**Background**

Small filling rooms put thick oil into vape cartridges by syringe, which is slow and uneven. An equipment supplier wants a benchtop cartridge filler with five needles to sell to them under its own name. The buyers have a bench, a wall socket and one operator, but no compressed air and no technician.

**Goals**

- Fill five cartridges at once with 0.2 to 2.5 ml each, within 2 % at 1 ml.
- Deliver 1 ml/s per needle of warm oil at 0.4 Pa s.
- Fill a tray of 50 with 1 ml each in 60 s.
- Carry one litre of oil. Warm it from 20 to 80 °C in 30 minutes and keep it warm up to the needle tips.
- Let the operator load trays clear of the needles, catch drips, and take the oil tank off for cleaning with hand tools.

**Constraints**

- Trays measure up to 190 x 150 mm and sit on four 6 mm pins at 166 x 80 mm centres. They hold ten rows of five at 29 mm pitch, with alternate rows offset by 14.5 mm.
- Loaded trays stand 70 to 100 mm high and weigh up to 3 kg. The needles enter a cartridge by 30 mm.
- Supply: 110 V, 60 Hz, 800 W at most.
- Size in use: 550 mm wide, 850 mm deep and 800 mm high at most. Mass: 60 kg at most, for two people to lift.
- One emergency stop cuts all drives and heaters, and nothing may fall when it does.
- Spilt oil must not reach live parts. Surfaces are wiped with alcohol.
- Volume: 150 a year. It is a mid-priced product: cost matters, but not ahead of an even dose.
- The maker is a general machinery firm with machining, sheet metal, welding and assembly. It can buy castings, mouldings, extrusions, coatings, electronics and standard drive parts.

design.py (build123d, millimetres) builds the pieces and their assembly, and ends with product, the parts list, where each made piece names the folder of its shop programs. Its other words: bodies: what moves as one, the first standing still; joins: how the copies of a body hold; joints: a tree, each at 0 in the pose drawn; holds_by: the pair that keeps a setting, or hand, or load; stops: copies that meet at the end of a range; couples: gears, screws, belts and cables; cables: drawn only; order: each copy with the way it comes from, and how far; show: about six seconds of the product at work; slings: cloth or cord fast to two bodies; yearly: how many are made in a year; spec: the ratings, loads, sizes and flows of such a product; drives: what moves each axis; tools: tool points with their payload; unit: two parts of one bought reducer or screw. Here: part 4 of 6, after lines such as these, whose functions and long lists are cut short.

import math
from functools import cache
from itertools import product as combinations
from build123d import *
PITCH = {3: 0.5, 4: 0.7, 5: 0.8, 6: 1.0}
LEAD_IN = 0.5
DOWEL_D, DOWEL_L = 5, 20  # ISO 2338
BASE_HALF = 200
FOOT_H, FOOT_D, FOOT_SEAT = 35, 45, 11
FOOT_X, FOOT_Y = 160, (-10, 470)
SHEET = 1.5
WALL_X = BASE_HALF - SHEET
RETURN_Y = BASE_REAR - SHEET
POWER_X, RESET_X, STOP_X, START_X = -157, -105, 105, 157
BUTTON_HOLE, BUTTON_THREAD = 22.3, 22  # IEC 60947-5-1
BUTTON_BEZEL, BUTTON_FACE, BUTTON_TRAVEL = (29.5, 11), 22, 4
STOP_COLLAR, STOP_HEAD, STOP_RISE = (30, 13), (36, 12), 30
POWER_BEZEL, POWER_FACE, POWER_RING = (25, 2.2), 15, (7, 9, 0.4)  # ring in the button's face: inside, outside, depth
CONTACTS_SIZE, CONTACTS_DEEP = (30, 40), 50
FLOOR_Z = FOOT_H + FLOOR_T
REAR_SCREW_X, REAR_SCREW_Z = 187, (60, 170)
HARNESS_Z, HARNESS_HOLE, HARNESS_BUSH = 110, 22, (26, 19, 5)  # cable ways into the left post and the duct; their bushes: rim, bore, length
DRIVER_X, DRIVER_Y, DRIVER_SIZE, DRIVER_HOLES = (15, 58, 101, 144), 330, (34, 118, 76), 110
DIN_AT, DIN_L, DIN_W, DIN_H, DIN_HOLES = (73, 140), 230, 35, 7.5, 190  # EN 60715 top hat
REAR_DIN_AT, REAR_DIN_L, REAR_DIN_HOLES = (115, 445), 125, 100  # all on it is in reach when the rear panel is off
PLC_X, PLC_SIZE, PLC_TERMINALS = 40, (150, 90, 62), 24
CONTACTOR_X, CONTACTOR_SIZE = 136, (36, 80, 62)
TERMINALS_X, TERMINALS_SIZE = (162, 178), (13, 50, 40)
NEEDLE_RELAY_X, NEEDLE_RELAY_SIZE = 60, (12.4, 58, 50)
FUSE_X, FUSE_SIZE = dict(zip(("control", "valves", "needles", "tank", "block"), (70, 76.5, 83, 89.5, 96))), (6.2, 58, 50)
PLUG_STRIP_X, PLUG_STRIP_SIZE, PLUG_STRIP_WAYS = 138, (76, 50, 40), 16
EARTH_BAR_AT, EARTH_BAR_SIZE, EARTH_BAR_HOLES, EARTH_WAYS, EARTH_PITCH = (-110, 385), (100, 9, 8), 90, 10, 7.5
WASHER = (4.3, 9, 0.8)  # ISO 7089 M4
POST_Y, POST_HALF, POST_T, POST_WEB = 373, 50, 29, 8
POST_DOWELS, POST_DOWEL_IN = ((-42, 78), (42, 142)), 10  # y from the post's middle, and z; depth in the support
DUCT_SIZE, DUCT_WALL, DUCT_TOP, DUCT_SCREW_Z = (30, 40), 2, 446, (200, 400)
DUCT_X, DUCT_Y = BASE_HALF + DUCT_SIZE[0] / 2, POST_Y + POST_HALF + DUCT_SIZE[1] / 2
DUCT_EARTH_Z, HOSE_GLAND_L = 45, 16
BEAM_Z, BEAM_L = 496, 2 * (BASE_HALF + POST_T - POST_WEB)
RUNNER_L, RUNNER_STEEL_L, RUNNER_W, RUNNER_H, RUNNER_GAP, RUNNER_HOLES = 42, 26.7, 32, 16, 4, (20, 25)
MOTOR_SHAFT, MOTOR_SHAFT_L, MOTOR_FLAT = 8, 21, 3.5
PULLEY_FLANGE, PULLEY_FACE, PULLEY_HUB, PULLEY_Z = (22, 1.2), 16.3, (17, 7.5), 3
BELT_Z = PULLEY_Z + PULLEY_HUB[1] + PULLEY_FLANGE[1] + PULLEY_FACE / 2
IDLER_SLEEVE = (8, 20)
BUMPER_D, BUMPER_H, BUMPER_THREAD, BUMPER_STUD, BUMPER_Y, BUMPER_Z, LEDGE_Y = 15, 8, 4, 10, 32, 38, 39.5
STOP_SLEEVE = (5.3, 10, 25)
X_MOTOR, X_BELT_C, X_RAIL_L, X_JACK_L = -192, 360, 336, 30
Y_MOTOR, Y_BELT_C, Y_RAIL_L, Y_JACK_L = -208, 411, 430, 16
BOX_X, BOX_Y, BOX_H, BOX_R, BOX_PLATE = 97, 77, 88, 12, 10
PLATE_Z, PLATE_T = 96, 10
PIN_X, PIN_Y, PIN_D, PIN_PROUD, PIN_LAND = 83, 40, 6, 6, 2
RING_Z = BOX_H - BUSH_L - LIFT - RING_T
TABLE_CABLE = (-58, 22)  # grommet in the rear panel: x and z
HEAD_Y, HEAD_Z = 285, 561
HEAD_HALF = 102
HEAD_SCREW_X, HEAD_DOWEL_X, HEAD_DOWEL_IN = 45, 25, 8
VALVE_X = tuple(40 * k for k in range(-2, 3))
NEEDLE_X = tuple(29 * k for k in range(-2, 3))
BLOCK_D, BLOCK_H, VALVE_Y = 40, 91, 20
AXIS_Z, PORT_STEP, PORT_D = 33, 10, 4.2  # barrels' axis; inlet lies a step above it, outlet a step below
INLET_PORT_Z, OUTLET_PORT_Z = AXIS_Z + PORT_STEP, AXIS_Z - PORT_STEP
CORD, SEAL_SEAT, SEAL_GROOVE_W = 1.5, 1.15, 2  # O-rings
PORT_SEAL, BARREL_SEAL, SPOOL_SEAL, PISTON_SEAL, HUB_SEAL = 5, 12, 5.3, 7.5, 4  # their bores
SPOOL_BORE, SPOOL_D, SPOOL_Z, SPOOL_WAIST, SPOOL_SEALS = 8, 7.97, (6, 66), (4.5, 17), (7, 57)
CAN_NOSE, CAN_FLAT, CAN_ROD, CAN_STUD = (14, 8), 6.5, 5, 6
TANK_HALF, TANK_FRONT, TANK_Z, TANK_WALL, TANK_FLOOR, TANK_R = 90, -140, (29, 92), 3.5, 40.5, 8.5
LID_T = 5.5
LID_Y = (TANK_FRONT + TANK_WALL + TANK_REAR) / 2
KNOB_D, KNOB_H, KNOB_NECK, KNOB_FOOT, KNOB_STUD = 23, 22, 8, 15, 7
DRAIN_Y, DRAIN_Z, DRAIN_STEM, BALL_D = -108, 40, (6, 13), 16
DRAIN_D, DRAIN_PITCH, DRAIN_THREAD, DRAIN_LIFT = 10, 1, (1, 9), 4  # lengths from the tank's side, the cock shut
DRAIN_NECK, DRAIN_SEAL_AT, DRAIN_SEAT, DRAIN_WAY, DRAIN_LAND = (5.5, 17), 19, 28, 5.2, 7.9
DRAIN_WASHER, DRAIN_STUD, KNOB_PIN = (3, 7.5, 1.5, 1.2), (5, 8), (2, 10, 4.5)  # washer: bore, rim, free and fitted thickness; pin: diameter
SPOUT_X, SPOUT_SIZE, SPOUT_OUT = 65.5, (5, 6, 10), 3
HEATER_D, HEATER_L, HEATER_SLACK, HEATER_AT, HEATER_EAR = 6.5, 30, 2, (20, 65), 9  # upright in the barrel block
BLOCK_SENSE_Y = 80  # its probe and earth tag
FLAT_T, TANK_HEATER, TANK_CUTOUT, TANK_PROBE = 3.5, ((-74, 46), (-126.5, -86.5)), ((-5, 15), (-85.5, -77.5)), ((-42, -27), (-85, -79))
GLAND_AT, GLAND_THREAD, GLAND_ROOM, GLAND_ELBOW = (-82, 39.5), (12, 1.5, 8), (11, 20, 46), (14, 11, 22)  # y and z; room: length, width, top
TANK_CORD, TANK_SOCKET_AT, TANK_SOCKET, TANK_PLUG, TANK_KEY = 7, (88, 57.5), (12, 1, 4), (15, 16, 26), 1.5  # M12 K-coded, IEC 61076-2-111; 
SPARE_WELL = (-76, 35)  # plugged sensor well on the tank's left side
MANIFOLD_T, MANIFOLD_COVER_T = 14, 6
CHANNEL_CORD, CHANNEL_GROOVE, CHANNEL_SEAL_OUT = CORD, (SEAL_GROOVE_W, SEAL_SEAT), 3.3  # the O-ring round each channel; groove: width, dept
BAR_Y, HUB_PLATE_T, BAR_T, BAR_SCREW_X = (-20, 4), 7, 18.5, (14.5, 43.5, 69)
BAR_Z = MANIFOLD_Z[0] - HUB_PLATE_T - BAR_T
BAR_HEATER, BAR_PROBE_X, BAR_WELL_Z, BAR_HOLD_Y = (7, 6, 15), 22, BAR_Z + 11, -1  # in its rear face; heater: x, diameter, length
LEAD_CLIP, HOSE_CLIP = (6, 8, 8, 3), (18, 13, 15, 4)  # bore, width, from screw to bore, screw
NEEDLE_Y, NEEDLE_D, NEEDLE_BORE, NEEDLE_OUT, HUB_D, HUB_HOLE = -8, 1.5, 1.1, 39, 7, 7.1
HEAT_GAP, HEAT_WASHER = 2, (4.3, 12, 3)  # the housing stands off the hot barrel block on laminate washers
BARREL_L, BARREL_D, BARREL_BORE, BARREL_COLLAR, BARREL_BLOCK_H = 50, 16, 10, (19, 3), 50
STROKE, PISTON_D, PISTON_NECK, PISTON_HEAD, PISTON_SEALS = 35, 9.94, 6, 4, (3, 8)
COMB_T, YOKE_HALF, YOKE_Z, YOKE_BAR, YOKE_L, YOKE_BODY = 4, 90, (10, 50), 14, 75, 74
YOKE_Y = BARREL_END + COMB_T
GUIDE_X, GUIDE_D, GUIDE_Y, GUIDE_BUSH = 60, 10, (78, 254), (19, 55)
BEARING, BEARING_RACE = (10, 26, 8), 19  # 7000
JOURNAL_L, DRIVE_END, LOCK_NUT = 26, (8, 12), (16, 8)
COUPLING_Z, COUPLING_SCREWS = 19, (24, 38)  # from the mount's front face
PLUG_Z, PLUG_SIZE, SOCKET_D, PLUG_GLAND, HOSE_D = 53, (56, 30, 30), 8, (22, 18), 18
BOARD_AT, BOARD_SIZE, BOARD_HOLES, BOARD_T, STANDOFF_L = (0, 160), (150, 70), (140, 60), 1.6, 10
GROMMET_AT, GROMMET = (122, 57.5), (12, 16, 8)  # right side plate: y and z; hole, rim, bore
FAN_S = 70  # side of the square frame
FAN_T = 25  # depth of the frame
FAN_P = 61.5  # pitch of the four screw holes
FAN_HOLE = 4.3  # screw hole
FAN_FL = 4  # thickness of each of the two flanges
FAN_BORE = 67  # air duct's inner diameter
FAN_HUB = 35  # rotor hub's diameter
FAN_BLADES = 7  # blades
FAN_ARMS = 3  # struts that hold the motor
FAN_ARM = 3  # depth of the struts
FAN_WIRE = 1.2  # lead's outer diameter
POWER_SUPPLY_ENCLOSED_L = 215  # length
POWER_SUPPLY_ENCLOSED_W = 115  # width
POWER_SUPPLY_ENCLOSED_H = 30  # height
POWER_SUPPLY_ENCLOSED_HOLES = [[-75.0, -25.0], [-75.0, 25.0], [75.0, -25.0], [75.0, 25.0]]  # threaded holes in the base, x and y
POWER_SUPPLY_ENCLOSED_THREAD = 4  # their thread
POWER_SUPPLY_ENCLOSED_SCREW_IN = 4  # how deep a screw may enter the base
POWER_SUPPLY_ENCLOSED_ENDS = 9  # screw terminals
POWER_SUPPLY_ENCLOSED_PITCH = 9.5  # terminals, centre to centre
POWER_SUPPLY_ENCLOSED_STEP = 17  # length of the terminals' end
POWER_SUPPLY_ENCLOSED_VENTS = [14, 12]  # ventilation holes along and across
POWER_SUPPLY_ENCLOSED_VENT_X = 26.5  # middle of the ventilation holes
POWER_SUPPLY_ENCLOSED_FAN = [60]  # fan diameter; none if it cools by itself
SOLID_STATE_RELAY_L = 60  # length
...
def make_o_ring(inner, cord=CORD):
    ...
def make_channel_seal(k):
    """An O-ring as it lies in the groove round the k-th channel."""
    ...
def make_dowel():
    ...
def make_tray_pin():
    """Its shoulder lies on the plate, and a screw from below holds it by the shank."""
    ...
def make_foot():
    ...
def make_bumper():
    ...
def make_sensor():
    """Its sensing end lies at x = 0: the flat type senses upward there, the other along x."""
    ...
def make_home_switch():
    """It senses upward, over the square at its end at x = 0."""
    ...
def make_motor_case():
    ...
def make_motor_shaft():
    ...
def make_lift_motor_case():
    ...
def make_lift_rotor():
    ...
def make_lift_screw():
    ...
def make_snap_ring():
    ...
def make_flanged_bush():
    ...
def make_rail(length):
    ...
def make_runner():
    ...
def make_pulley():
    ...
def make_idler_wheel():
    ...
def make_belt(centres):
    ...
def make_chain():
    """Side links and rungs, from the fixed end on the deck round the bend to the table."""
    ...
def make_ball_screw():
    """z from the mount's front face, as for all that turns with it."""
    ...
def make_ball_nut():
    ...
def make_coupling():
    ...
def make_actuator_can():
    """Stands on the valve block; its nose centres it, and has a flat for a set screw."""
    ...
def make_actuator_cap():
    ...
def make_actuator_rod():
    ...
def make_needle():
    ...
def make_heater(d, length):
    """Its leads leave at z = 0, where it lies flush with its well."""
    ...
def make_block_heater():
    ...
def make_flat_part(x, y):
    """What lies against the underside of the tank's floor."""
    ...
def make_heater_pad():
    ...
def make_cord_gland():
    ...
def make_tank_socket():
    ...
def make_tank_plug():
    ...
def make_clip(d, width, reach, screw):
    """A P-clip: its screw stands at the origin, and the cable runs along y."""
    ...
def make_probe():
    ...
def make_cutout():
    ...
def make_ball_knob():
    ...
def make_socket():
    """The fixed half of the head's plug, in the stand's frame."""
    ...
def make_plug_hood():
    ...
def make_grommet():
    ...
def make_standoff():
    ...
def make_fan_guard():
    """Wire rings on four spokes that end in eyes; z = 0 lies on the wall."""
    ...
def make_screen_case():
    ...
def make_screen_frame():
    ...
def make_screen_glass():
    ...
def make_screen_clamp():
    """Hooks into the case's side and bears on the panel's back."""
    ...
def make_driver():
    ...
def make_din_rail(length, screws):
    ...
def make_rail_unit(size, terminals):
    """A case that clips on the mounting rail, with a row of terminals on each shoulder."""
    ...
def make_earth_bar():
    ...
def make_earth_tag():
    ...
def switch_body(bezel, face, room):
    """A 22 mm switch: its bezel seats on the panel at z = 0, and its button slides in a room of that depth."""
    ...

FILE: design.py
def switch_button(face, top, high):
    with BuildPart() as button:
        with Locations((0, 0, top - high)):
            Cylinder(face / 2, high, align=LOW)
        fillet(button.edges().sort_by(Axis.Z)[-1], 0.8)
    return button.part


def make_button_barrel():
    return switch_body(BUTTON_BEZEL, BUTTON_FACE, 6 + BUTTON_TRAVEL)


def make_button():
    return switch_button(BUTTON_FACE, BUTTON_BEZEL[1], 6)


def make_power_switch_body():
    with BuildPart() as body:
        add(switch_body(POWER_BEZEL, POWER_FACE, 4.5 + BUTTON_TRAVEL))
        add(turned([(0, -30), (10, -30), (10, -18), (0, -18)]))
        for x in both(5.5):  # tabs
            block((x - 0.25, x + 0.25), both(1.4), (-37, -30))
    return body.part


def make_power_switch_button():
    top, (inside, outside, depth) = POWER_BEZEL[1] + 0.5, POWER_RING
    with BuildPart() as button:
        add(switch_button(POWER_FACE, top, 5))
        with BuildSketch(Plane.XY.offset(top)):
            Circle(outside / 2)
            Circle(inside / 2, mode=Mode.SUBTRACT)
        extrude(amount=-depth, mode=Mode.SUBTRACT)
    return button.part


def make_stop_body():
    return switch_body(STOP_COLLAR, BUTTON_FACE, 5 + BUTTON_TRAVEL)


def make_stop_head():
    d, high = STOP_HEAD
    with BuildPart() as head:
        with Locations((0, 0, STOP_RISE - high)):
            Cylinder(d / 2, high, align=LOW)
        fillet(head.edges().sort_by(Axis.Z)[-1], 3)
        add(switch_button(BUTTON_FACE, STOP_RISE - 2, STOP_RISE + 3 - STOP_COLLAR[1]))
    return head.part


def make_switch_nut():
    with BuildPart() as nut:
        with BuildSketch(Plane.XY.offset(-SHEET)):
            Circle(14)
            with PolarLocations(14, 12):  # grips for the ring spanner
                Circle(1, mode=Mode.SUBTRACT)
            Circle(BUTTON_THREAD / 2, mode=Mode.SUBTRACT)
        extrude(amount=-5)
    return nut.part


def make_contacts():
    """Two contact blocks on a collar that clips on the switch's barrel; each has a terminal at either end."""
    width, length = CONTACTS_SIZE
    with BuildPart() as contacts:
        with BuildSketch(Plane.XY.offset(-14)):
            RectangleRounded(width, length, 2)
        extrude(amount=-10)
        bore([(0, 0, -14)], DOWN, BUTTON_THREAD, 4)
        for x in both(5):
            block((x - 4.8, x + 4.8), both(length / 2 - 1), (-CONTACTS_DEEP, -24))
        bore(grid(both(5), both(length / 2 - 6), -CONTACTS_DEEP), UP, 6, 4)
    return contacts.part


def make_duct_gland():
    """Plugs the duct's top, is screwed to its rear wall, and grips the hose."""
    half_x, half_y = (v / 2 - DUCT_WALL for v in DUCT_SIZE)
    with BuildPart() as gland:
        Box(*DUCT_SIZE, 1, align=LOW)
        block(both(half_x - 0.2), (0.4 - half_y, half_y), (-HOSE_GLAND_L, 0))
        bore([(0, 0, 1)], DOWN, HOSE_D, 13)
        bore([(0, 0, 1)], DOWN, HOSE_D - 3, HOSE_GLAND_L + 1)
        bore([(0, half_y, -HOSE_GLAND_L / 2)], FORWARD, 4, 7.5)
    return gland.part


def make_cable_bush():
    """Lines a cable way in sheet; its soft sleeve is oversize."""
    rim, inner, length = HARNESS_BUSH
    r = HARNESS_HOLE / 2 + 0.3
    with BuildPart() as bush:
        add(turned([(inner / 2, SHEET), (rim / 2, SHEET), (rim / 2, 0), (r, 0), (r, 1 - length), (r - 0.8, -length), (inner / 2, -length)]))
    return bush.part


def make_fan_frame():
    with BuildPart() as frame:
        with BuildSketch(Plane.XY, Plane.XY.offset(FAN_T - FAN_FL)):
            RectangleRounded(FAN_S, FAN_S, (FAN_S - FAN_P) * 0.42)
        extrude(amount=FAN_FL)
        with Locations((0, 0, FAN_T / 2)):
            Cylinder(FAN_S / 2 - 0.2, FAN_T)
            Cylinder(FAN_BORE / 2, FAN_T, mode=Mode.SUBTRACT)
        with Locations((0, 0, FAN_ARM / 2)):
            Cylinder(FAN_HUB / 2, FAN_ARM)  # motor's base, with the circuit board inside
        reach = (FAN_BORE + 1 - FAN_HUB) / 2 + 1
        for k in range(FAN_ARMS):
            with Locations(Location((0, 0, 0), (0, 0, 360 / FAN_ARMS * k - 90)) * Location((FAN_HUB / 2 - 1 + reach / 2, 0, FAN_ARM / 2))):
                Box(reach, 2 * FAN_WIRE + 1.4, FAN_ARM)
        with Locations(*[(x, y, FAN_T / 2) for x in (-FAN_P / 2, FAN_P / 2) for y in (-FAN_P / 2, FAN_P / 2)]):
            Cylinder(FAN_HOLE / 2, FAN_T, mode=Mode.SUBTRACT)
        with Locations((0, -FAN_HUB / 2 + 1 - FAN_S / 2, FAN_WIRE / 2)):
            Box(2 * FAN_WIRE + 0.1, FAN_S, FAN_WIRE + 0.1, mode=Mode.SUBTRACT)  # the leads' channel, out through the flange
    return frame.part


def make_fan_rotor():
    low, high = FAN_ARM + 0.4, FAN_T - 0.5
    tall, tip = high - low - 0.8, FAN_BORE / 2 - 0.012 * FAN_S - 0.1
    with BuildPart() as blade:
        for r, lean in ((FAN_HUB / 2 - 0.6, 48), (tip + 2, 28)):
            c, s = math.cos(math.radians(lean)), math.sin(math.radians(lean))
            half = tall / s / 2 * 0.94
            with BuildSketch(Plane((r, 0, (low + high) / 2), (0, c, s), (1, 0, 0))):
                with BuildLine():
                    ThreePointArc((-half, 0), (0, half * 0.14 + 0.5 + FAN_S / 150), (half, 0))
                    ThreePointArc((half, 0), (0, half * 0.14), (-half, 0))
                make_face()
        loft()
        with Locations((0, 0, (low + high) / 2)):
            Cylinder(tip, high - low, mode=Mode.INTERSECT)
    with BuildPart() as rotor:
        with Locations((0, 0, (low + high) / 2)):
            Cylinder(FAN_HUB / 2, high - low)
        fillet(rotor.edges().group_by(Axis.Z)[-1], FAN_HUB * 0.04)
        for k in range(FAN_BLADES):
            add(blade.part.rotate(Axis.Z, 360 / FAN_BLADES * k))
    return rotor.part


def make_power_supply_enclosed_supply():
    edge = POWER_SUPPLY_ENCLOSED_L / 2 - POWER_SUPPLY_ENCLOSED_STEP  # the cover ends here, the terminals begin
    side = -POWER_SUPPLY_ENCLOSED_W / 2 + 3 + POWER_SUPPLY_ENCLOSED_ENDS * POWER_SUPPLY_ENCLOSED_PITCH / 2  # middle of the terminals
    low = Align.CENTER, Align.CENTER, Align.MIN
    with BuildPart() as supply:
        with Locations((-POWER_SUPPLY_ENCLOSED_STEP / 2, 0, 0)):
            Box(POWER_SUPPLY_ENCLOSED_L - POWER_SUPPLY_ENCLOSED_STEP, POWER_SUPPLY_ENCLOSED_W, POWER_SUPPLY_ENCLOSED_H, align=low)
        Box(POWER_SUPPLY_ENCLOSED_L, POWER_SUPPLY_ENCLOSED_W, 1.5, align=low)
        with Locations((edge + POWER_SUPPLY_ENCLOSED_STEP / 2 - 1, side, 0)):
            Box(POWER_SUPPLY_ENCLOSED_STEP - 2, POWER_SUPPLY_ENCLOSED_ENDS * POWER_SUPPLY_ENCLOSED_PITCH + 1.5, POWER_SUPPLY_ENCLOSED_H - 13, align=low)
        with Locations(*[(edge + POWER_SUPPLY_ENCLOSED_STEP / 2 - 1, side + (k - POWER_SUPPLY_ENCLOSED_ENDS / 2) * POWER_SUPPLY_ENCLOSED_PITCH, 0) for k in range(POWER_SUPPLY_ENCLOSED_ENDS + 1)]):
            Box(POWER_SUPPLY_ENCLOSED_STEP - 2, 1.5, POWER_SUPPLY_ENCLOSED_H - 5, align=low)
        with Locations(*[(edge + POWER_SUPPLY_ENCLOSED_STEP / 2, side + (k + 0.5 - POWER_SUPPLY_ENCLOSED_ENDS / 2) * POWER_SUPPLY_ENCLOSED_PITCH, POWER_SUPPLY_ENCLOSED_H - 13) for k in range(POWER_SUPPLY_ENCLOSED_ENDS)]):
            Cylinder(POWER_SUPPLY_ENCLOSED_PITCH * 0.35, 2.5, align=low)  # terminal screws
        with Locations(*[(edge + POWER_SUPPLY_ENCLOSED_STEP / 2, side + (k + 0.5 - POWER_SUPPLY_ENCLOSED_ENDS / 2) * POWER_SUPPLY_ENCLOSED_PITCH, POWER_SUPPLY_ENCLOSED_H - 10.5) for k in range(POWER_SUPPLY_ENCLOSED_ENDS)]):
            Box(POWER_SUPPLY_ENCLOSED_PITCH * 0.6, 1, 1.6, mode=Mode.SUBTRACT)
        with Locations(Location((edge, POWER_SUPPLY_ENCLOSED_W / 2 - 5, POWER_SUPPLY_ENCLOSED_H / 2), (0, 90, 0))):
            Cylinder(2.5, 4, align=low)  # trims the output voltage
        with Locations((POWER_SUPPLY_ENCLOSED_VENT_X, 0, POWER_SUPPLY_ENCLOSED_H)):
            with GridLocations(8, 8, *POWER_SUPPLY_ENCLOSED_VENTS):
                Cylinder(2.5, 2, mode=Mode.SUBTRACT)
        for fan in POWER_SUPPLY_ENCLOSED_FAN:
            with BuildSketch(Plane.XY.offset(POWER_SUPPLY_ENCLOSED_H)):
                with Locations((-POWER_SUPPLY_ENCLOSED_L / 2 + fan / 2 + 8, 0)):
                    for r in (1, 0.78, 0.56):
                        Circle(r * fan / 2)
                        Circle(r * fan / 2 - 4, mode=Mode.SUBTRACT)
                    Rectangle(fan, 3, mode=Mode.SUBTRACT)
                    Rectangle(3, fan, mode=Mode.SUBTRACT)
            extrude(amount=-1, mode=Mode.SUBTRACT)
        with Locations(*[(x, y, 0) for x, y in POWER_SUPPLY_ENCLOSED_HOLES]):
            Cylinder(POWER_SUPPLY_ENCLOSED_THREAD / 2, POWER_SUPPLY_ENCLOSED_SCREW_IN, align=low, mode=Mode.SUBTRACT)
    return supply.part


def make_power_supply_enclosed_terminal_cover():
    edge = POWER_SUPPLY_ENCLOSED_L / 2 - POWER_SUPPLY_ENCLOSED_STEP
    with BuildPart() as cover:
        with Locations((edge + 0.3, -POWER_SUPPLY_ENCLOSED_W / 2 + 3 + POWER_SUPPLY_ENCLOSED_ENDS * POWER_SUPPLY_ENCLOSED_PITCH / 2, POWER_SUPPLY_ENCLOSED_H - 0.5)):
            Box(POWER_SUPPLY_ENCLOSED_STEP - 0.3, POWER_SUPPLY_ENCLOSED_ENDS * POWER_SUPPLY_ENCLOSED_PITCH + 1.5, 1.2, align=(Align.MIN, Align.CENTER, Align.MAX))
        with Locations((POWER_SUPPLY_ENCLOSED_L / 2, -POWER_SUPPLY_ENCLOSED_W / 2 + 3 + POWER_SUPPLY_ENCLOSED_ENDS * POWER_SUPPLY_ENCLOSED_PITCH / 2, POWER_SUPPLY_ENCLOSED_H - 0.5)):
            Box(1.2, POWER_SUPPLY_ENCLOSED_ENDS * POWER_SUPPLY_ENCLOSED_PITCH + 1.5, 7, align=(Align.MAX, Align.CENTER, Align.MAX))
    return cover.part


def make_solid_state_relay_base():
    with BuildPart() as base:
        with Locations((0, 0, SOLID_STATE_RELAY_BASE / 2)):
            Box(SOLID_STATE_RELAY_L, SOLID_STATE_RELAY_W, SOLID_STATE_RELAY_BASE)
        fillet(base.edges().filter_by(Axis.Z), 2)
        with Locations((-SOLID_STATE_RELAY_PITCH / 2, 0, SOLID_STATE_RELAY_BASE), (SOLID_STATE_RELAY_PITCH / 2, 0, SOLID_STATE_RELAY_BASE)):
            Hole(SOLID_STATE_RELAY_HOLE / 2)
        with Locations((SOLID_STATE_RELAY_PITCH / 2 + 10, 0, SOLID_STATE_RELAY_BASE / 2)):
            Box(20, SOLID_STATE_RELAY_HOLE, SOLID_STATE_RELAY_BASE, mode=Mode.SUBTRACT)
    return base.part


def make_solid_state_relay_body():
    tall = SOLID_STATE_RELAY_H - SOLID_STATE_RELAY_BASE
    seat = SOLID_STATE_RELAY_BASE + 0.55 * tall  # the terminals' level
    with BuildPart() as body:
        with Locations((0, 0, SOLID_STATE_RELAY_BASE + tall / 2)):
            Box(SOLID_STATE_RELAY_L - 1, SOLID_STATE_RELAY_W - 1, tall)
        fillet(body.edges().filter_by(Axis.Z), 2)
        fillet(body.faces().sort_by(Axis.Z)[-1].edges(), 0.8)
        for end in (-1, 1):
            with Locations((end * SOLID_STATE_RELAY_PITCH / 2, 0, SOLID_STATE_RELAY_BASE + tall / 2)):  # room for the mounting screw's head
                Cylinder(SOLID_STATE_RELAY_HOLE + 0.5, tall, mode=Mode.SUBTRACT)
            with Locations((end * (SOLID_STATE_RELAY_PITCH / 2 + 10), 0, SOLID_STATE_RELAY_BASE + tall / 2)):
                Box(20, 2 * SOLID_STATE_RELAY_HOLE + 1, tall, mode=Mode.SUBTRACT)
            with Locations(*[(end * (SOLID_STATE_RELAY_PITCH / 2 + 3), side * SOLID_STATE_RELAY_TY, seat + 10) for side in (-1, 1)]):
                Box(17, 11, 20, mode=Mode.SUBTRACT)
        with Locations((8, 0, SOLID_STATE_RELAY_H)):
            Cylinder(1.5, 2, mode=Mode.SUBTRACT)
    return body.part


def make_solid_state_relay_terminals():
    seat = SOLID_STATE_RELAY_BASE + 0.55 * (SOLID_STATE_RELAY_H - SOLID_STATE_RELAY_BASE)
    with BuildPart() as terminals:
        for end, size in ((-1, SOLID_STATE_RELAY_M1), (1, SOLID_STATE_RELAY_M2)):
            for side in (-1, 1):
                with Locations((end * (SOLID_STATE_RELAY_PITCH / 2 + 0.5), side * SOLID_STATE_RELAY_TY, seat + 0.5)):
                    Box(10, 9, 1)
                with Locations((end * (SOLID_STATE_RELAY_PITCH / 2 + 0.5), side * SOLID_STATE_RELAY_TY, seat + 1 + 0.35 * size)):
                    Cylinder(size, 0.7 * size)
                with Locations((end * (SOLID_STATE_RELAY_PITCH / 2 + 0.5), side * SOLID_STATE_RELAY_TY, seat + 1 + 0.7 * size)):
                    Box(0.3 * size, 1.3 * size, 0.6 * size, mode=Mode.SUBTRACT)
                    Box(1.3 * size, 0.3 * size, 0.6 * size, mode=Mode.SUBTRACT)
    return terminals.part


def make_iec_inlet_switch_inlet():
    floor = IEC_INLET_SWITCH_T - 16.5  # the pins stand on it
    with BuildPart() as inlet:
        with BuildSketch():
            RectangleRounded(IEC_INLET_SWITCH_CORE, IEC_INLET_SWITCH_H, 2)
            for x in IEC_INLET_SWITCH_SCREWS:
                with Locations((x, 0)):
                    Circle(IEC_INLET_SWITCH_W / 2 - abs(x))
            make_hull()
        extrude(amount=IEC_INLET_SWITCH_T)
        with BuildSketch():
            RectangleRounded(IEC_INLET_SWITCH_CUT_W - 0.4, IEC_INLET_SWITCH_CUT_H - 0.4, IEC_INLET_SWITCH_CUT_R + 0.3)
        extrude(amount=-IEC_INLET_SWITCH_BEHIND)
        with BuildSketch(Plane.XY.offset(IEC_INLET_SWITCH_T)):
            with Locations((0, IEC_INLET_SWITCH_INLET_Y)):
                Polygon((-12.3, -8.3), (12.3, -8.3), (12.3, 3.3), (7.3, 8.3), (-7.3, 8.3), (-12.3, 3.3), align=None)
        extrude(amount=-16.5, mode=Mode.SUBTRACT)
        with Locations((-7, IEC_INLET_SWITCH_INLET_Y - 2, floor - 0.5), (7, IEC_INLET_SWITCH_INLET_Y - 2, floor - 0.5), (0, IEC_INLET_SWITCH_INLET_Y + 2, floor - 0.5)):
            Box(2, 4, 15.5, align=(Align.CENTER, Align.CENTER, Align.MIN))
        with Locations((-7, IEC_INLET_SWITCH_INLET_Y - 2, -IEC_INLET_SWITCH_BEHIND), (7, IEC_INLET_SWITCH_INLET_Y - 2, -IEC_INLET_SWITCH_BEHIND), (0, IEC_INLET_SWITCH_INLET_Y + 2, -IEC_INLET_SWITCH_BEHIND), *[(x, IEC_INLET_SWITCH_SWITCH_Y + y, -IEC_INLET_SWITCH_BEHIND) for x in (-4, 4) for y in (-3.5, 3.5)]):
            Box(0.8, IEC_INLET_SWITCH_TAB, 2 * IEC_INLET_SWITCH_TAB_L)
        with Locations((0, IEC_INLET_SWITCH_SWITCH_Y, IEC_INLET_SWITCH_T)):
            Box(19.2, 13, 18, mode=Mode.SUBTRACT)  # the rocker's well
        for x in IEC_INLET_SWITCH_SCREWS:
            with Locations((x, 0, IEC_INLET_SWITCH_T)):
                CounterSinkHole(IEC_INLET_SWITCH_SCREW / 2, 3.2)
        for side in IEC_INLET_SWITCH_CLIPS:  # snaps that spring out behind the panel
            with BuildSketch(Plane.XZ):
                Polygon((side * (IEC_INLET_SWITCH_CUT_W / 2 - 0.5), -IEC_INLET_SWITCH_PANEL - 0.1), (side * (IEC_INLET_SWITCH_CUT_W / 2 + 1), -IEC_INLET_SWITCH_PANEL - 0.1), (side * (IEC_INLET_SWITCH_CUT_W / 2 - 0.5), -IEC_INLET_SWITCH_PANEL - 7), align=None)
            extrude(amount=4, both=True)
        for y in IEC_INLET_SWITCH_FUSE_Y:
            with BuildSketch(Plane.XY.offset(IEC_INLET_SWITCH_T)):
                with Locations((0, y)):
                    Rectangle(24, 8)
                    Rectangle(23, 7, mode=Mode.SUBTRACT)
                with Locations((0, y - 3)):
                    Rectangle(7, 2)  # notch to pull the drawer out
            extrude(amount=-1.5, mode=Mode.SUBTRACT)
    return inlet.part


def make_iec_inlet_switch_rocker():
    with BuildPart() as rocker:
        with BuildSketch(Plane.XZ):
            Polygon((-8.8, 3.2), (0, 1.8), (8.8, 3.2), (8.2, -3), (-8.2, -3), align=None)
        extrude(amount=6.3, both=True)
    return rocker.part.moved(Location((0, IEC_INLET_SWITCH_SWITCH_Y, IEC_INLET_SWITCH_T - 1), (0, -IEC_INLET_SWITCH_TILT, 0)))


# ==== Assembly
MODULES = (X, Y)
POWER, RESET, STOP, START = (PANEL * Pos(x, 0, 0) for x in (POWER_X, RESET_X, STOP_X, START_X))
DRIVERS = [Pos(x, DRIVER_Y, FLOOR_Z) for x in DRIVER_X]
FUSES = {name: Pos(x, REAR_DIN_AT[1], FLOOR_Z) for name, x in FUSE_X.items()}
MOTORS = (X.motor, Y.motor, DOSE_MOTOR)
VALVES = [HEAD * Pos(x, VALVE_Y, 0) for x in VALVE_X]
ACTUATORS = [valve * Pos(0, 0, BLOCK_H) for valve in VALVES]
BARRELS = [HEAD * facing((x, BLOCK_D, AXIS_Z), BACK) for x in VALVE_X]
NEEDLES = [HEAD * Pos(x, NEEDLE_Y, BAR_Z + BAR_T) for x in NEEDLE_X]
DRAIN = HEAD * facing((TANK_HALF, DRAIN_Y, DRAIN_Z), RIGHT)
PROBES = [HEAD * Pos(HEATER_AT[0], BLOCK_SENSE_Y, BARREL_BLOCK_H), HEAD * facing((BAR_PROBE_X, BAR_Y[1], BAR_WELL_Z), BACK)]
NEEDLE_HEATER = HEAD * facing((BAR_HEATER[0], BAR_Y[1], BAR_WELL_Z), BACK)
CORD_GLAND = HEAD * Pos(TANK_HALF, *GLAND_AT) * Rot(0, 90, 0)
TANK_OUTLET = HEAD * Pos(HEAD_HALF, *TANK_SOCKET_AT) * Rot(0, 90, 0) * Rot(0, 0, 180)

DOWELS = [
    *(SUPPORTS[s] * facing((-POST_DOWEL_IN, y, z - FLOOR_Z), RIGHT) for s in (-1, 1) for y, z in POST_DOWELS),
    *(X.carriage * Pos(x, HEAD_DOWEL_Y, HEAD_Z - BEAM_Z + HEAD_DOWEL_IN - DOWEL_L) for x in both(HEAD_DOWEL_X)),
    *(TABLE * Pos(x, y, BOX_PLATE - DOWEL_L) for x, y in TABLE_DOWELS),
]
ON_FLATS = [m.motor * facing((0, MOTOR_FLAT, PULLEY_Z + PULLEY_HUB[1] / 2), BACK) for m in MODULES] + [MOUNT * facing((0, -MOTOR_FLAT, z), FORWARD) for z in COUPLING_SCREWS]
ON_FLATS += [actuator * facing((0, CAN_FLAT, -CAN_NOSE[1] / 2), BACK) for actuator in ACTUATORS]
HEAT_WASHERS = [place * Pos(0, 0, screws.grip - HEAT_WASHER[2]) for screws in (FLOOR_SCREWS, *SIDE_SCREWS.values()) for place in screws.places]
CHANNELS = HEAD * Plane.XZ.offset(MANIFOLD_T - CHANNEL_GROOVE[1] / 2).location
SCREEN_CLAMPS = [PANEL * Rot(0, 0, turn) * Pos(x, 0, 0) for turn, x in grid((0, 180), both(45))]


def screws_of(*size):
    return [place * Rot(180, 0, 0) * make_screw(*size) for screws in Screws.sets if screws.size == size for place in screws.places]


def at(places, piece):
    return [place * piece for place in places]


if __name__ == "__main__":
    assembly = Compound(children=[
        WORLD * make_floor(),  # Floor-1
        WORLD * make_shell(),  # Shell-1
        PANEL * make_front_panel(),  # Front panel-1
        WORLD * make_top_frame(),  # Top frame-1
        WORLD * make_rear_panel(),  # Rear panel-1
        WORLD * make_deck(),  # Deck-1
        CHAIN * make_slot_collar(),  # Slot collar-1
        *at(SUPPORTS.values(), make_post_support()),  # Post support
        *at(SADDLES, make_saddle()),  # Saddle
        WORLD * make_gutter(),  # Gutter-1
        *at(DOWELS, make_dowel()),  # Dowel
        *at(Locations(*grid(both(FOOT_X), FOOT_Y, FOOT_H)), make_foot()),  # Foot
        *at(Locations(*grid(both(FOOT_X), FOOT_Y, FLOOR_Z)), make_clinch_nut(6)),  # Clinch nut M6
        *at([facing(p, FORWARD) for p in grid(both(REAR_SCREW_X), RETURN_Y - SHEET, REAR_SCREW_Z)], make_clinch_nut(4)),  # Clinch nut M4
        FAN * make_fan_frame(),  # Fan frame-1
        FAN * make_fan_rotor(),  # Fan rotor-1
        FAN * Pos(0, 0, -SHEET) * Rot(180, 0, 0) * make_fan_guard(),  # Fan guard-1
        *at([place * Pos(0, 0, screws.grip) for screws in (FAN_SCREWS, REAR_EARTH_SCREW) for place in screws.places], make_nut(4, 7, 3.2)),  # Nut M4
        INLET * make_iec_inlet_switch_inlet(),  # Mains inlet-1
        INLET * make_iec_inlet_switch_rocker(),  # Mains rocker-1
        *at([place * Pos(0, 0, INLET_SCREWS.grip) for place in INLET_SCREWS.places], make_nut(3, 5.5, 2.4)),  # Nut M3
        SUPPLY * make_power_supply_enclosed_supply(),  # Power supply-1
        SUPPLY * make_power_supply_enclosed_terminal_cover(),  # Supply terminal cover-1
        *at(SUPPLY_SCREWS.places, make_ring(*WASHER)),  # Washer M4
        *at(DRIVERS, make_driver()),  # Stepper driver
        *at(RELAYS, make_solid_state_relay_base()),  # Relay base
        *at(RELAYS, make_solid_state_relay_body()),  # Relay body
        *at(RELAYS, make_solid_state_relay_terminals()),  # Relay terminals
        DIN * make_din_rail(DIN_L, DIN_SCREWS),  # Mounting rail-1
        REAR_DIN * make_din_rail(REAR_DIN_L, REAR_DIN_SCREWS),  # Rear mounting rail-1
        Pos(PLC_X, DIN_AT[1], FLOOR_Z) * make_rail_unit(PLC_SIZE, PLC_TERMINALS),  # PLC-1
        Pos(CONTACTOR_X, DIN_AT[1], FLOOR_Z) * make_rail_unit(CONTACTOR_SIZE, 4),  # Contactor-1
        *at(Locations(*grid(TERMINALS_X, DIN_AT[1], FLOOR_Z)), make_rail_unit(TERMINALS_SIZE, 2)),  # Terminal block
        Pos(NEEDLE_RELAY_X, REAR_DIN_AT[1], FLOOR_Z) * make_rail_unit(NEEDLE_RELAY_SIZE, 2),  # Needle relay-1
        FUSES["control"] * make_rail_unit(FUSE_SIZE, 1),  # Control fuse-1
        *at((FUSES["valves"], FUSES["needles"]), make_rail_unit(FUSE_SIZE, 1)),  # Head fuse
        FUSES["tank"] * make_rail_unit(FUSE_SIZE, 1),  # Tank fuse-1
        FUSES["block"] * make_rail_unit(FUSE_SIZE, 1),  # Block fuse-1
        Pos(PLUG_STRIP_X, REAR_DIN_AT[1], FLOOR_Z) * make_rail_unit(PLUG_STRIP_SIZE, PLUG_STRIP_WAYS),  # Plug strip-1
        EARTH_BAR * make_earth_bar(),  # Earth bar-1
        *at(EARTH_TAGS.values(), make_earth_tag()),  # Earth tag
        *at([facing(p, LEFT) for p in ((-BASE_HALF, POST_Y, HARNESS_Z), (WALL_X, DUCT_Y, HARNESS_Z))], make_cable_bush()),  # Cable bush
        POWER * make_power_switch_body(),  # Power switch body-1
        POWER * make_power_switch_button(),  # Power switch button-1
        *at((RESET, START), make_button_barrel()),  # Button barrel
        RESET * make_button(),  # Reset button-1
        START * make_button(),  # Start button-1
        *at((RESET, START), make_contacts()),  # Button contacts
        STOP * make_stop_body(),  # Stop button body-1
        STOP * make_stop_head(),  # Stop button head-1
        STOP * make_contacts(),  # Stop button contacts-1
        *at((POWER, RESET, STOP, START), make_switch_nut()),  # Switch nut
        PANEL * make_screen_case(),  # Screen case-1
        PANEL * make_screen_frame(),  # Screen frame-1
        PANEL * make_screen_glass(),  # Screen glass-1
        *at(SCREEN_CLAMPS, make_screen_clamp()),  # Screen clamp
        POSTS[-1] * make_left_post(),  # Left post-1
        POSTS[1] * make_right_post(),  # Right post-1
        STRIPS[-1] * make_left_post_cover(),  # Left post cover-1
        STRIPS[1] * make_right_post_cover(),  # Right post cover-1
        DUCT * make_cable_duct(),  # Cable duct-1
        Pos(DUCT_X, DUCT_Y, DUCT_TOP) * make_duct_gland(),  # Hose gland-1
        X.frame * make_beam(),  # Beam-1
        X.frame * make_beam_cover(),  # Beam cover-1
        X.carriage * make_x_carriage(),  # X carriage-1
        Y.frame * make_y_bed(),  # Y bed-1
        Y_COVER * make_y_cover(),  # Y cover-1
        *at(CAPS, make_end_cap()),  # End cap
        Y.carriage * make_y_carriage(),  # Y carriage-1
        *at(X.rails, make_rail(X_RAIL_L)),  # X rail
        *at(Y.rails, make_rail(Y_RAIL_L)),  # Y rail
        *at(X.runners + Y.runners, make_runner()),  # Ball carriage
        *at(MOTORS, make_motor_case()),  # Stepper case
        *at(MOTORS, make_motor_shaft()),  # Stepper shaft
        *at([m.motor for m in MODULES], make_pulley()),  # Pulley
        *at([m.idler for m in MODULES], make_idler_slide()),  # Idler slide
        *at([m.idler for m in MODULES], make_ring(5.1, *IDLER_SLEEVE)),  # Idler sleeve
        *at([m.idler for m in MODULES], make_idler_wheel()),  # Idler wheel
        X.motor * Pos(0, 0, BELT_Z) * make_belt(X_BELT_C),  # X belt-1
        Y.motor * Pos(0, 0, BELT_Z) * make_belt(Y_BELT_C),  # Y belt-1
        *at([m.carriage for m in MODULES], make_belt_block()),  # Belt block
        *at([m.carriage for m in MODULES], make_belt_clamp_plate()),  # Belt clamp plate
        *at([*X.bumpers, *Y.bumpers, *(TABLE * Pos(p) for p in LIFT_BUMPERS)], make_bumper()),  # Bumper
        *at(X.stops + Y.stops, make_ring(*STOP_SLEEVE)),  # Stop sleeve
        *at([m.switch for m in MODULES], make_home_switch()),  # Home switch
        *at([m.carriage for m in MODULES], make_switch_flag()),  # Switch flag
        DOSE_SENSOR * make_sensor(),  # Dose switch-1
        LIFT_SENSOR * make_sensor(),  # Lift switch-1
        CHAIN * make_chain(),  # Cable chain-1
        TABLE * make_box_bottom(),  # Box bottom-1
        TABLE * make_box_top(),  # Box top-1
        *at(CORNERS, make_box_corner()),  # Box corner
        BOX_FRONT * make_box_front(),  # Box front-1
        BOX_REAR * make_box_rear(),  # Box rear-1
        *at(BOX_SIDES, make_box_side()),  # Box side
        *at([TABLE * Pos(x, y, BOX_H) for x, y in RODS], make_flanged_bush()),  # Lift bush
        LIFT_MOTOR * make_lift_motor_case(),  # Lift motor case-1
        LIFT_MOTOR * make_lift_rotor(),  # Lift motor rotor-1
        TABLE * make_lift_screw(),  # Lift screw-1
        TABLE * make_fixture_plate(),  # Fixture plate-1
        *at([TABLE * Pos(x, y, 0) for x, y in RODS], make_lift_rod()),  # Lift rod
        *at([TABLE * Pos(x, y, RING_Z) for x, y in STOP_RODS], make_snap_ring()),  # Snap ring
        LIFT_FLAG * make_ring(*STOP_SLEEVE),  # Lift flag-1
        *at([TABLE * Pos(p) for p in grid(both(PIN_X), both(PIN_Y), PLATE_Z + PLATE_T)], make_tray_pin()),  # Tray pin
        TABLE * make_tray_bracket(),  # Tray bracket-1
        TABLE * make_shelf(),  # Shelf-1
        TABLE * make_drip_tray(),  # Drip tray-1
        *at(SPACERS, make_thermal_spacer()),  # Thermal spacer
        HEAD * make_valve_block(),  # Valve block-1
        *at(VALVES, make_spool()),  # Spool
        *at([valve * Pos(0, 0, z) for valve in VALVES for z in SPOOL_SEALS], make_o_ring(SPOOL_SEAL)),  # Spool seal
        *at(ACTUATORS, make_actuator_can()),  # Actuator can
        *at(ACTUATORS, make_actuator_cap()),  # Actuator cap
        *at(ACTUATORS, make_actuator_rod()),  # Actuator rod
        *at([HEAD * facing(p, BACK) for p in grid(VALVE_X, SEAL_SEAT / 2, (INLET_PORT_Z, OUTLET_PORT_Z))], make_o_ring(PORT_SEAL)),  # Port seal
        HEAD * make_tank(),  # Tank-1
        HEAD * make_lid_gasket(),  # Lid gasket-1
        HEAD * make_lid(),  # Lid-1
        HEAD * Pos(0, LID_Y, TANK_Z[1] + LID_T) * make_lid_knob(),  # Lid knob-1
        DRAIN * Pos(0, 0, DRAIN_WASHER[3] - DRAIN_WASHER[2] - DRAIN_SEAT) * make_ring(*DRAIN_WASHER[:3]),  # Drain washer-1
        DRAIN * make_drain_plug(),  # Drain plug-1
        DRAIN * Pos(0, 0, -DRAIN_SEAL_AT) * make_o_ring(SPOOL_SEAL),  # Drain seal-1
        DRAIN * Pos(0, 0, DRAIN_STEM[1]) * make_ball_knob(),  # Ball knob-1
        DRAIN * facing((0, -KNOB_PIN[1] / 2, DRAIN_STEM[1] + KNOB_PIN[2]), BACK) * make_ring(KNOB_PIN[0] - 0.8, KNOB_PIN[0] + 0.04, KNOB_PIN[1]),  # Knob pin-1
        HEAD * Pos(SPOUT_X, DRAIN_Y, TANK_Z[0] - SPOUT_OUT) * make_ring(*SPOUT_SIZE),  # Drain spout-1
        HEAD * make_flat_part(*TANK_HEATER),  # Tank heater-1
        HEAD * make_flat_part(*TANK_CUTOUT),  # Tank cut-out-1
        HEAD * make_flat_part(*TANK_PROBE),  # Tank probe-1
        HEAD * make_heater_pad(),  # Heater pad-1
        HEAD * make_heater_cover(),  # Heater cover-1
        CORD_GLAND * make_cord_gland(),  # Cord gland-1
        TANK_OUTLET * make_tank_socket(),  # Tank socket-1
        TANK_OUTLET * make_tank_plug(),  # Tank plug-1
        HEAD * facing((-TANK_HALF, *SPARE_WELL), LEFT) * make_set_screw(5, 6),  # Well plug-1
        HEAD * make_manifold(),  # Manifold-1
        CHANNELS * make_channel_seal(2),  # Middle channel seal-1
        *at((CHANNELS, CHANNELS * Rot(0, 180, 0)), make_channel_seal(3)),  # Inner channel seal
        *at((CHANNELS, CHANNELS * Rot(0, 180, 0)), make_channel_seal(4)),  # Outer channel seal
        HEAD * make_manifold_cover(),  # Manifold cover-1
        HEAD * make_hub_plate(),  # Hub plate-1
        HEAD * make_needle_bar(),  # Needle bar-1
        *at(NEEDLES, make_needle()),  # Needle
        *at([needle * Pos(0, 0, HUB_PLATE_T - SEAL_SEAT / 2) for needle in NEEDLES], make_o_ring(HUB_SEAL)),  # Hub seal
        *at(HEATERS, make_block_heater()),  # Heater
        NEEDLE_HEATER * make_heater(*BAR_HEATER[1:]),  # Needle heater-1
        HEAD * facing((BAR_HEATER[0], BAR_HOLD_Y, BAR_WELL_Z - BAR_HEATER[1] / 2 - 3), DOWN) * make_set_screw(3, 3),  # Set screw M3-1
        *at(PROBES, make_probe()),  # Temperature probe
        *at(LEAD_CLIPS, make_clip(*LEAD_CLIP)),  # Lead clip
        HOSE_HOLD * make_clip(*HOSE_CLIP),  # Hose clip-1
        HEAD * make_barrel_block(),  # Barrel block-1
        CUTOUT * make_cutout(),  # Thermal cut-out-1
        *at(BARRELS, make_barrel()),  # Barrel
        *at([barrel * Pos(0, 0, -SEAL_SEAT / 2) for barrel in BARRELS], make_o_ring(BARREL_SEAL)),  # Barrel seal
        *at(BARRELS, make_piston()),  # Piston

        *at([barrel * Pos(0, 0, LEAD_IN + z) for barrel in BARRELS for z in PISTON_SEALS], make_o_ring(PISTON_SEAL)),  # Piston seal
        HEAD * make_comb(),  # Comb-1
        HEAD * make_yoke(),  # Yoke-1
        *at([HEAD * facing(p, FORWARD) for p in grid(both(GUIDE_X), YOKE_Y + YOKE_L, AXIS_Z)], make_ring(GUIDE_D + 0.04, *GUIDE_BUSH)),  # Yoke bush
        *at([HEAD * facing(p, BACK) for p in grid(both(GUIDE_X), GUIDE_Y[0], AXIS_Z)], make_guide_rod()),  # Guide rod
        BALL_NUT * make_ball_nut(),  # Ball nut-1
        MOUNT * make_ball_screw(),  # Ball screw-1
        *at([MOUNT * Pos(0, 0, z) for z in (-BEARING[2], 0)], make_ring(BEARING[0], BEARING_RACE, BEARING[2])),  # Bearing inner ring
        *at([MOUNT * Pos(0, 0, z) for z in (-BEARING[2], 0)], make_ring(BEARING_RACE + 0.1, *BEARING[1:])),  # Bearing outer ring
        MOUNT * Pos(0, 0, BEARING[2]) * make_nut(BEARING[0], *LOCK_NUT),  # Bearing lock nut-1
        MOUNT * make_coupling(),  # Coupling-1
        *at([place * Pos(0, 0, 6) for place in ON_FLATS], make_set_screw(4, 6)),  # Set screw M4
        MOUNT * make_motor_mount(),  # Motor mount-1
        *at(HEAT_WASHERS, make_ring(*HEAT_WASHER)),  # Heat washer
        HEAD * make_housing_floor(),  # Housing floor-1
        HEAD * make_housing_left(),  # Housing left-1
        HEAD * make_housing_right(),  # Housing right-1
        HEAD * make_housing_rear(),  # Housing rear-1
        HEAD * make_housing_top(),  # Housing top-1
        *at((HEAD * facing((HEAD_HALF, *GROMMET_AT), RIGHT), TABLE * facing((TABLE_CABLE[0], BOX_Y, TABLE_CABLE[1]), BACK)), make_grommet()),  # Grommet
        BOARD * make_valve_board(),  # Valve board-1
        *at([BOARD * Pos(x, y, BOARD_T) for x, y in BOARD_POINTS], make_standoff()),  # Standoff
        STAND * make_plug_stand(),  # Plug stand-1
        STAND * make_stand_cover(),  # Stand cover-1
        STAND * make_socket(),  # Head socket-1
        STAND * make_plug_hood(),  # Head plug-1
        *screws_of("button", 3, 5),  # Button screw M3x5
        *screws_of("button", 3, 6),  # Button screw M3x6
        *screws_of("button", 3, 8),  # Button screw M3x8
        *screws_of("button", 3, 10),  # Button screw M3x10
        *screws_of("button", 3, 12),  # Button screw M3x12
        *screws_of("button", 3, 16),  # Button screw M3x16
        *screws_of("button", 4, 5),  # Button screw M4x5
        *screws_of("button", 4, 6),  # Button screw M4x6
        *screws_of("button", 4, 8),  # Button screw M4x8
        *screws_of("button", 4, 10),  # Button screw M4x10
        *screws_of("button", 4, 12),  # Button screw M4x12
        *screws_of("button", 4, 16),  # Button screw M4x16
        *screws_of("button", 5, 16),  # Button screw M5x16
        *screws_of("button", 5, 25),  # Button screw M5x25
        *screws_of("button", 5, 30),  # Button screw M5x30
        *screws_of("cap", 3, 6),  # Cap screw M3x6
        *screws_of("cap", 3, 8),  # Cap screw M3x8
        *screws_of("cap", 3, 12),  # Cap screw M3x12
        *screws_of("cap", 3, 16),  # Cap screw M3x16
        *screws_of("cap", 3, 20),  # Cap screw M3x20
        *screws_of("cap", 3, 25),  # Cap screw M3x25
        *screws_of("cap", 3, 30),  # Cap screw M3x30
        *screws_of("cap", 4, 8),  # Cap screw M4x8
        *screws_of("cap", 4, 10),  # Cap screw M4x10
        *screws_of("cap", 4, 12),  # Cap screw M4x12
        *screws_of("cap", 4, 16),  # Cap screw M4x16
        *screws_of("cap", 4, 20),  # Cap screw M4x20
        *screws_of("cap", 4, 40),  # Cap screw M4x40
        *screws_of("cap", 5, 12),  # Cap screw M5x12
        *screws_of("cap", 5, 20),  # Cap screw M5x20
        *screws_of("cap", 5, 25),  # Cap screw M5x25
        *screws_of("cap", 5, 35),  # Cap screw M5x35
        *screws_of("cap", 5, 45),  # Cap screw M5x45
        *screws_of("cap", 5, 50),  # Cap screw M5x50
        *screws_of("cap", 6, 8),  # Cap screw M6x8
        *screws_of("cap", 6, 20),  # Cap screw M6x20
        *screws_of("sunk", 3, 6),  # Countersunk screw M3x6
        *screws_of("sunk", 3, 8),  # Countersunk screw M3x8
        *screws_of("sunk", 3, 10),  # Countersunk screw M3x10
        *screws_of("sunk", 3, 12),  # Countersunk screw M3x12
        *screws_of("sunk", 3, 16),  # Countersunk screw M3x16
        *screws_of("sunk", 3, 20),  # Countersunk screw M3x20
        *screws_of("sunk", 4, 8),  # Countersunk screw M4x8
        *screws_of("sunk", 4, 12),  # Countersunk screw M4x12
        *screws_of("sunk", 4, 16),  # Countersunk screw M4x16
        *screws_of("sunk", 4, 20),  # Countersunk screw M4x20
        *screws_of("sunk", 4, 25),  # Countersunk screw M4x25
        *screws_of("sunk", 4, 30),  # Countersunk screw M4x30
    ])


# ==== The product's description
def copies(name, first=1, last=None):
    return [f"{name}-{k}" for k in range(first, (last or first) + 1)]


def named(*sets):
    return [name for screws in sets for name in screws.names]


def point(frame, *local):
    return [round(v, 3) for v in (frame * Pos(*local)).position]


def heading(frame, way):
    return [round(b - a, 4) for a, b in zip(frame.position, (frame * Pos(way)).position)]


def made(name, material="aluminium 6061-T6", finish="#d3b78a anodised aluminium", **more):
    return {name: {"folder": name.lower().replace(" ", "_"), "material": material, "finish": finish, **more}}


def bought(name, what, material, finish, grams, **more):
    return {name: {"bought": what, "material": material, "finish": finish, "grams": grams, **more}}


def standard(name, what, **more):
    return {name: {"bought": what, **more}}


def put(names, way=UP, travel=80, **more):
    return {"put": [names] if isinstance(names, str) else names, "from": list(way), "travel": travel, **more}


def screwed(*sets):
    return [put(screws.names, screws.out, screws.length + screws.recess + 5) for screws in sets]


def group(name, steps, way=UP, travel=120, **more):
    return [{"group": name, "steps": steps}, put("@" + name, way, travel, **more)]


WHITE, PLAIN, STAINLESS = "#f0f1f3 paint", "aluminium", ("stainless steel 316", "stainless steel")
PROFILE, STEEL, PLATE = "aluminium 6063-T6", "steel DC01", "mild steel S235"
STEPPER = "stepper motor NEMA 23 x 51, 1.8 degrees, 2.8 A, 1.1 N m, shaft 8"
LIFT_STEPPER = "non-captive linear stepper motor NEMA 23 x 51, 2.8 A, with lead screw Tr12 x 2"
ACTUATOR = "can-stack linear stepper actuator 37 mm, 24 V 0.15 A, 80 N, 10 mm stroke, class H"
BALL_SCREW = "ball screw and nut 12 x 4, thread 113 long, 8.8 kN"
ANGULAR = "angular contact ball bearing 7000, 10 x 26 x 8"
IDLER = "toothed idler HTD 3M, 20 teeth, 15 wide, on two sealed ball bearings"
FAN_UNIT = "axial fan with brushless motor, 70 x 70 x 25, 24 V 2.5 W, 50 m3/h"
STOP_UNIT = "emergency stop button 22 mm, 36 mm head, twist release, 2 NC"
BUTTON_UNIT = "push button switch 22 mm, metal bezel, momentary, 1 NO and 1 NC"
POWER_UNIT = "latching power switch 22 mm, stainless, 250 V 10 A"
SUPPLY_UNIT = "enclosed power supply 24 V 350 W, 14.6 A, 215 x 115 x 30"
RELAY_UNIT = "solid state relay 10 A, 24 to 380 V AC, control 3 to 32 V DC"
INLET_UNIT = "IEC appliance inlet with switch and fuse, C14, 10 A, screwed"
SCREEN_UNIT = "touch screen 4.3 inch, 24 V 5 W, RS-485"
PLUG_UNIT = "latching multi-pole connector, 40 contacts, 250 V 5 A, with side-entry hood"
TANK_PLUG_UNIT = "circular connector M12, K-coded, 4 + PE, 630 V 12 A: panel socket and angled plug"
SWITCH_THREAD = [thread(True, BUTTON_THREAD, 1.5, (0, 0, 0), (0, 0, -14))]
SCREW_STANDARD = {"cap": "ISO4762", "button": "ISO7380", "sunk": "ISO10642"}

PIECES = (
    made("Floor", PLATE, "zinc steel") | made("Shell", STEEL, WHITE) | made("Front panel", STEEL, WHITE) | made("Top frame", PLATE, WHITE) | made("Rear panel", STEEL, WHITE)
    | made("Deck") | made("Post support", finish=PLAIN) | made("Saddle", finish=PLAIN)
    | made("Left post", PROFILE) | made("Right post", PROFILE) | made("Left post cover", PROFILE) | made("Right post cover", PROFILE) | made("Cable duct", PROFILE)
    | made("Beam", PROFILE) | made("Beam cover", PROFILE) | made("Y bed", PROFILE) | made("Y cover", PROFILE) | made("End cap")
    | made("X carriage") | made("Y carriage") | made("Belt block", finish=PLAIN) | made("Belt clamp plate", finish=PLAIN) | made("Idler slide", PLATE, "blackened steel")
    | made("Box bottom") | made("Box top") | made("Box corner") | made("Box front") | made("Box rear") | made("Box side") | made("Fixture plate")
    | made("Lift rod", "hardened shaft steel", "steel") | made("Guide rod", "hardened shaft steel", "steel")
    | made("Tray bracket", PROFILE) | made("Shelf", "acetal (POM)", "white plastic") | made("Drip tray", "acetal (POM)", "#dcdde0 plastic")
    | made("Thermal spacer", "phenolic laminate", "brown plastic")
    | made("Valve block") | made("Tank") | made("Lid") | made("Manifold") | made("Manifold cover") | made("Hub plate") | made("Needle bar")
    | made("Lid gasket", "silicone", "white rubber") | made("Slot collar", "silicone", "white rubber")
    | made("Lid knob", *STAINLESS, threads=[thread(True, 5, PITCH[5], (0, 0, -1.5), (0, 0, -KNOB_STUD))])
    | made("Drain plug", *STAINLESS, threads=[thread(True, DRAIN_D, DRAIN_PITCH, (0, 0, -DRAIN_THREAD[0]), (0, 0, -DRAIN_THREAD[1]))])
    | made("Spool", *STAINLESS) | made("Barrel", *STAINLESS) | made("Piston", *STAINLESS)
    | made("Barrel block", finish=PLAIN) | made("Comb", "stainless steel 304", "stainless steel") | made("Yoke", finish=PLAIN) | made("Motor mount")
    | made("Housing floor") | made("Housing left") | made("Housing right") | made("Housing rear") | made("Housing top", "aluminium 5052-H32")
    | made("Plug stand") | made("Stand cover", "aluminium 5052-H32") | made("Valve board", "FR4", "green plastic")
    | made("Heater cover", "aluminium 5052-H32") | made("Gutter", "aluminium 5052-H32", PLAIN) | made("Switch flag", STEEL, "zinc steel")
    | bought("Foot", "rubber foot 45 x 35 with steel washer, for M6", "rubber", "black rubber", 60)
    | bought("Fan frame", FAN_UNIT, "pbt, glass-filled", "black plastic", 48) | bought("Fan rotor", FAN_UNIT, "pbt, glass-filled", "black plastic", 32)
    | bought("Fan guard", "wire finger guard for a 70 mm fan", "steel", "chrome", 15)
    | bought("Mains inlet", INLET_UNIT, "pa6", "black plastic", 28) | bought("Mains rocker", INLET_UNIT, "pc", "red plastic", 1.5)
    | bought("Power supply", SUPPLY_UNIT, "aluminium", PLAIN, 760, threads=SUPPLY_SCREWS.threads(SUPPLY, POWER_SUPPLY_ENCLOSED_SCREW_IN))
    | bought("Supply terminal cover", SUPPLY_UNIT, "pc", "clear", 2.6)
    | bought("Stepper driver", "two-phase stepper driver 24 V, 4.2 A, 118 x 76 x 34", "aluminium", "black paint", 280)
    | bought("Relay base", RELAY_UNIT, "aluminium", PLAIN, 20.5) | bought("Relay body", RELAY_UNIT, "plastic, potted", "white plastic", 75) | bought("Relay terminals", RELAY_UNIT, "brass", "nickel", 7.6)
    | bought("Mounting rail", "top hat rail EN 60715, 35 x 7.5, 230 long", "steel", "zinc steel", 75)
    | bought("Rear mounting rail", f"top hat rail EN 60715, 35 x 7.5, {REAR_DIN_L} long", "steel", "zinc steel", 41)
    | bought("PLC", "PLC 24 V 8 W: 16 inputs for NPN sensors, 16 sinking (NPN) transistor outputs with four pulse axes, three Pt100 inputs, RS-485", "pc-abs", "grey plastic", 480)
    | bought("Contactor", "modular contactor, 4 NO 25 A, coil 24 V DC 3 W", "pa6", "light grey plastic", 230)
    | bought("Terminal block", "rail terminal block, two poles, 32 A", "pa6", "grey plastic", 25)
    | bought("Control fuse", "rail fuse terminal with a 5 x 20 fuse, 3.15 A", "pa6", "grey plastic", 15)
    | bought("Head fuse", "rail fuse terminal with a 5 x 20 fuse, 2.5 A", "pa6", "grey plastic", 15)
    | bought("Tank fuse", "rail fuse terminal with a 5 x 20 fuse, 4 A 250 V", "pa6", "grey plastic", 15)
    | bought("Block fuse", "rail fuse terminal with a 5 x 20 fuse, 2 A 250 V", "pa6", "grey plastic", 15)
    | bought("Needle relay", "rail solid state relay, 24 V DC 3 A, control 24 V DC", "pa6", "grey plastic", 35)
    | bought("Plug strip", f"rail terminal strip with {PLUG_STRIP_WAYS} coded plugs, 250 V 10 A", "pa6", "green plastic", 120)
    | bought("Earth bar", f"brass earth terminal bar, {EARTH_WAYS} ways", "brass", "brass", 56)
    | bought("Cable bush", "push-in cable grommet for a 22 mm hole", "TPE", "black rubber", 1)
    | bought("Earth tag", "ring terminal M4 for 1.5 mm2", "copper", "tin", 1)
    | bought("Power switch body", POWER_UNIT, "stainless steel 304", "stainless steel", 29, threads=SWITCH_THREAD) | bought("Power switch button", POWER_UNIT, "stainless steel 304", "blackened steel", 5)
    | bought("Button barrel", BUTTON_UNIT, "zinc", "chrome", 22, threads=SWITCH_THREAD) | bought("Button contacts", BUTTON_UNIT, "pa66", "grey plastic", 28)
    | bought("Reset button", BUTTON_UNIT, "pc", "#1236b8 plastic", 2.5) | bought("Start button", BUTTON_UNIT, "pc", "#0c8f58 plastic", 2.5)
    | bought("Stop button body", STOP_UNIT, "pa6", "#e0a03c plastic", 14, threads=SWITCH_THREAD) | bought("Stop button head", STOP_UNIT, "pa6", "#a8241e plastic", 14)
    | bought("Stop button contacts", STOP_UNIT, "pa66", "grey plastic", 28)
    | bought("Switch nut", "ring nut M22 x 1.5", "pa66", "grey plastic", 2, threads=[thread(False, BUTTON_THREAD, 1.5, (0, 0, -SHEET), (0, 0, -SHEET - 5))])
    | bought("Screen case", SCREEN_UNIT, "pc-abs", "black plastic", 220) | bought("Screen frame", SCREEN_UNIT, "pc", "#565c6a plastic", 3)
    | bought("Screen glass", SCREEN_UNIT, "glass", "#151b26 plastic", 20) | bought("Screen clamp", "panel clamp for a touch screen", "steel", "zinc steel", 3)
    | bought("X rail", f"miniature profile rail 15, {X_RAIL_L} long", "steel", "steel", 360) | bought("Y rail", f"miniature profile rail 15, {Y_RAIL_L} long", "steel", "steel", 455)
    | bought("Ball carriage", "ball carriage for miniature profile rail 15, 4.6 kN", "steel", "steel", 59, threads=[thread(False, 3, PITCH[3], (x, y, RUNNER_H), (x, y, RUNNER_H - 4)) for x, y in grid(both(RUNNER_HOLES[0] / 2), both(RUNNER_HOLES[1] / 2))])
    | bought("Stepper case", STEPPER, "steel", "black paint", 675) | bought("Stepper shaft", STEPPER, "steel", "steel", 16)
    | bought("Pulley", "timing pulley HTD 3M, 20 teeth, 15 wide, bore 8", "aluminium", PLAIN, 13, threads=[thread(False, 4, PITCH[4], (0, MOTOR_SHAFT / 2, PULLEY_Z + PULLEY_HUB[1] / 2), (0, PULLEY_HUB[0] / 2, PULLEY_Z + PULLEY_HUB[1] / 2))])
    | bought("Idler sleeve", IDLER, "steel", "steel", 5) | bought("Idler wheel", IDLER, "aluminium", PLAIN, 12)
    | bought("X belt", "timing belt HTD 3M, 15 wide, 780 long", "rubber", "black rubber", 28, flexible=True)
    | bought("Y belt", "timing belt HTD 3M, 15 wide, 882 long", "rubber", "black rubber", 32, flexible=True)
    | bought("Stop sleeve", "steel spacer 10 x 25 for M5", "steel", "zinc steel", 11)
    | bought("Bumper", "rubber buffer 15 x 8 with stud M4 x 10", "rubber", "black rubber", 4, threads=[thread(True, BUMPER_THREAD, PITCH[BUMPER_THREAD], (0, 0, 0), (0, 0, -BUMPER_STUD))])
    | bought("Home switch", "inductive proximity switch 12 x 12 x 27, top-sensing, 24 V, NPN, 4 mm", "pbt", "black plastic", 9)
    | bought("Dose switch", "inductive proximity switch 8 x 8 x 25, flat type, 24 V, NPN, 3 mm", "pbt", "black plastic", 6)
    | bought("Lift switch", "inductive proximity switch 8 x 8 x 25, end-sensing, 24 V, NPN, 3 mm", "pbt", "black plastic", 6)
    | bought("Cable chain", "cable chain 17 x 24, bend radius 22, 30 links with end brackets", "pa6", "black plastic", 95, flexible=True)
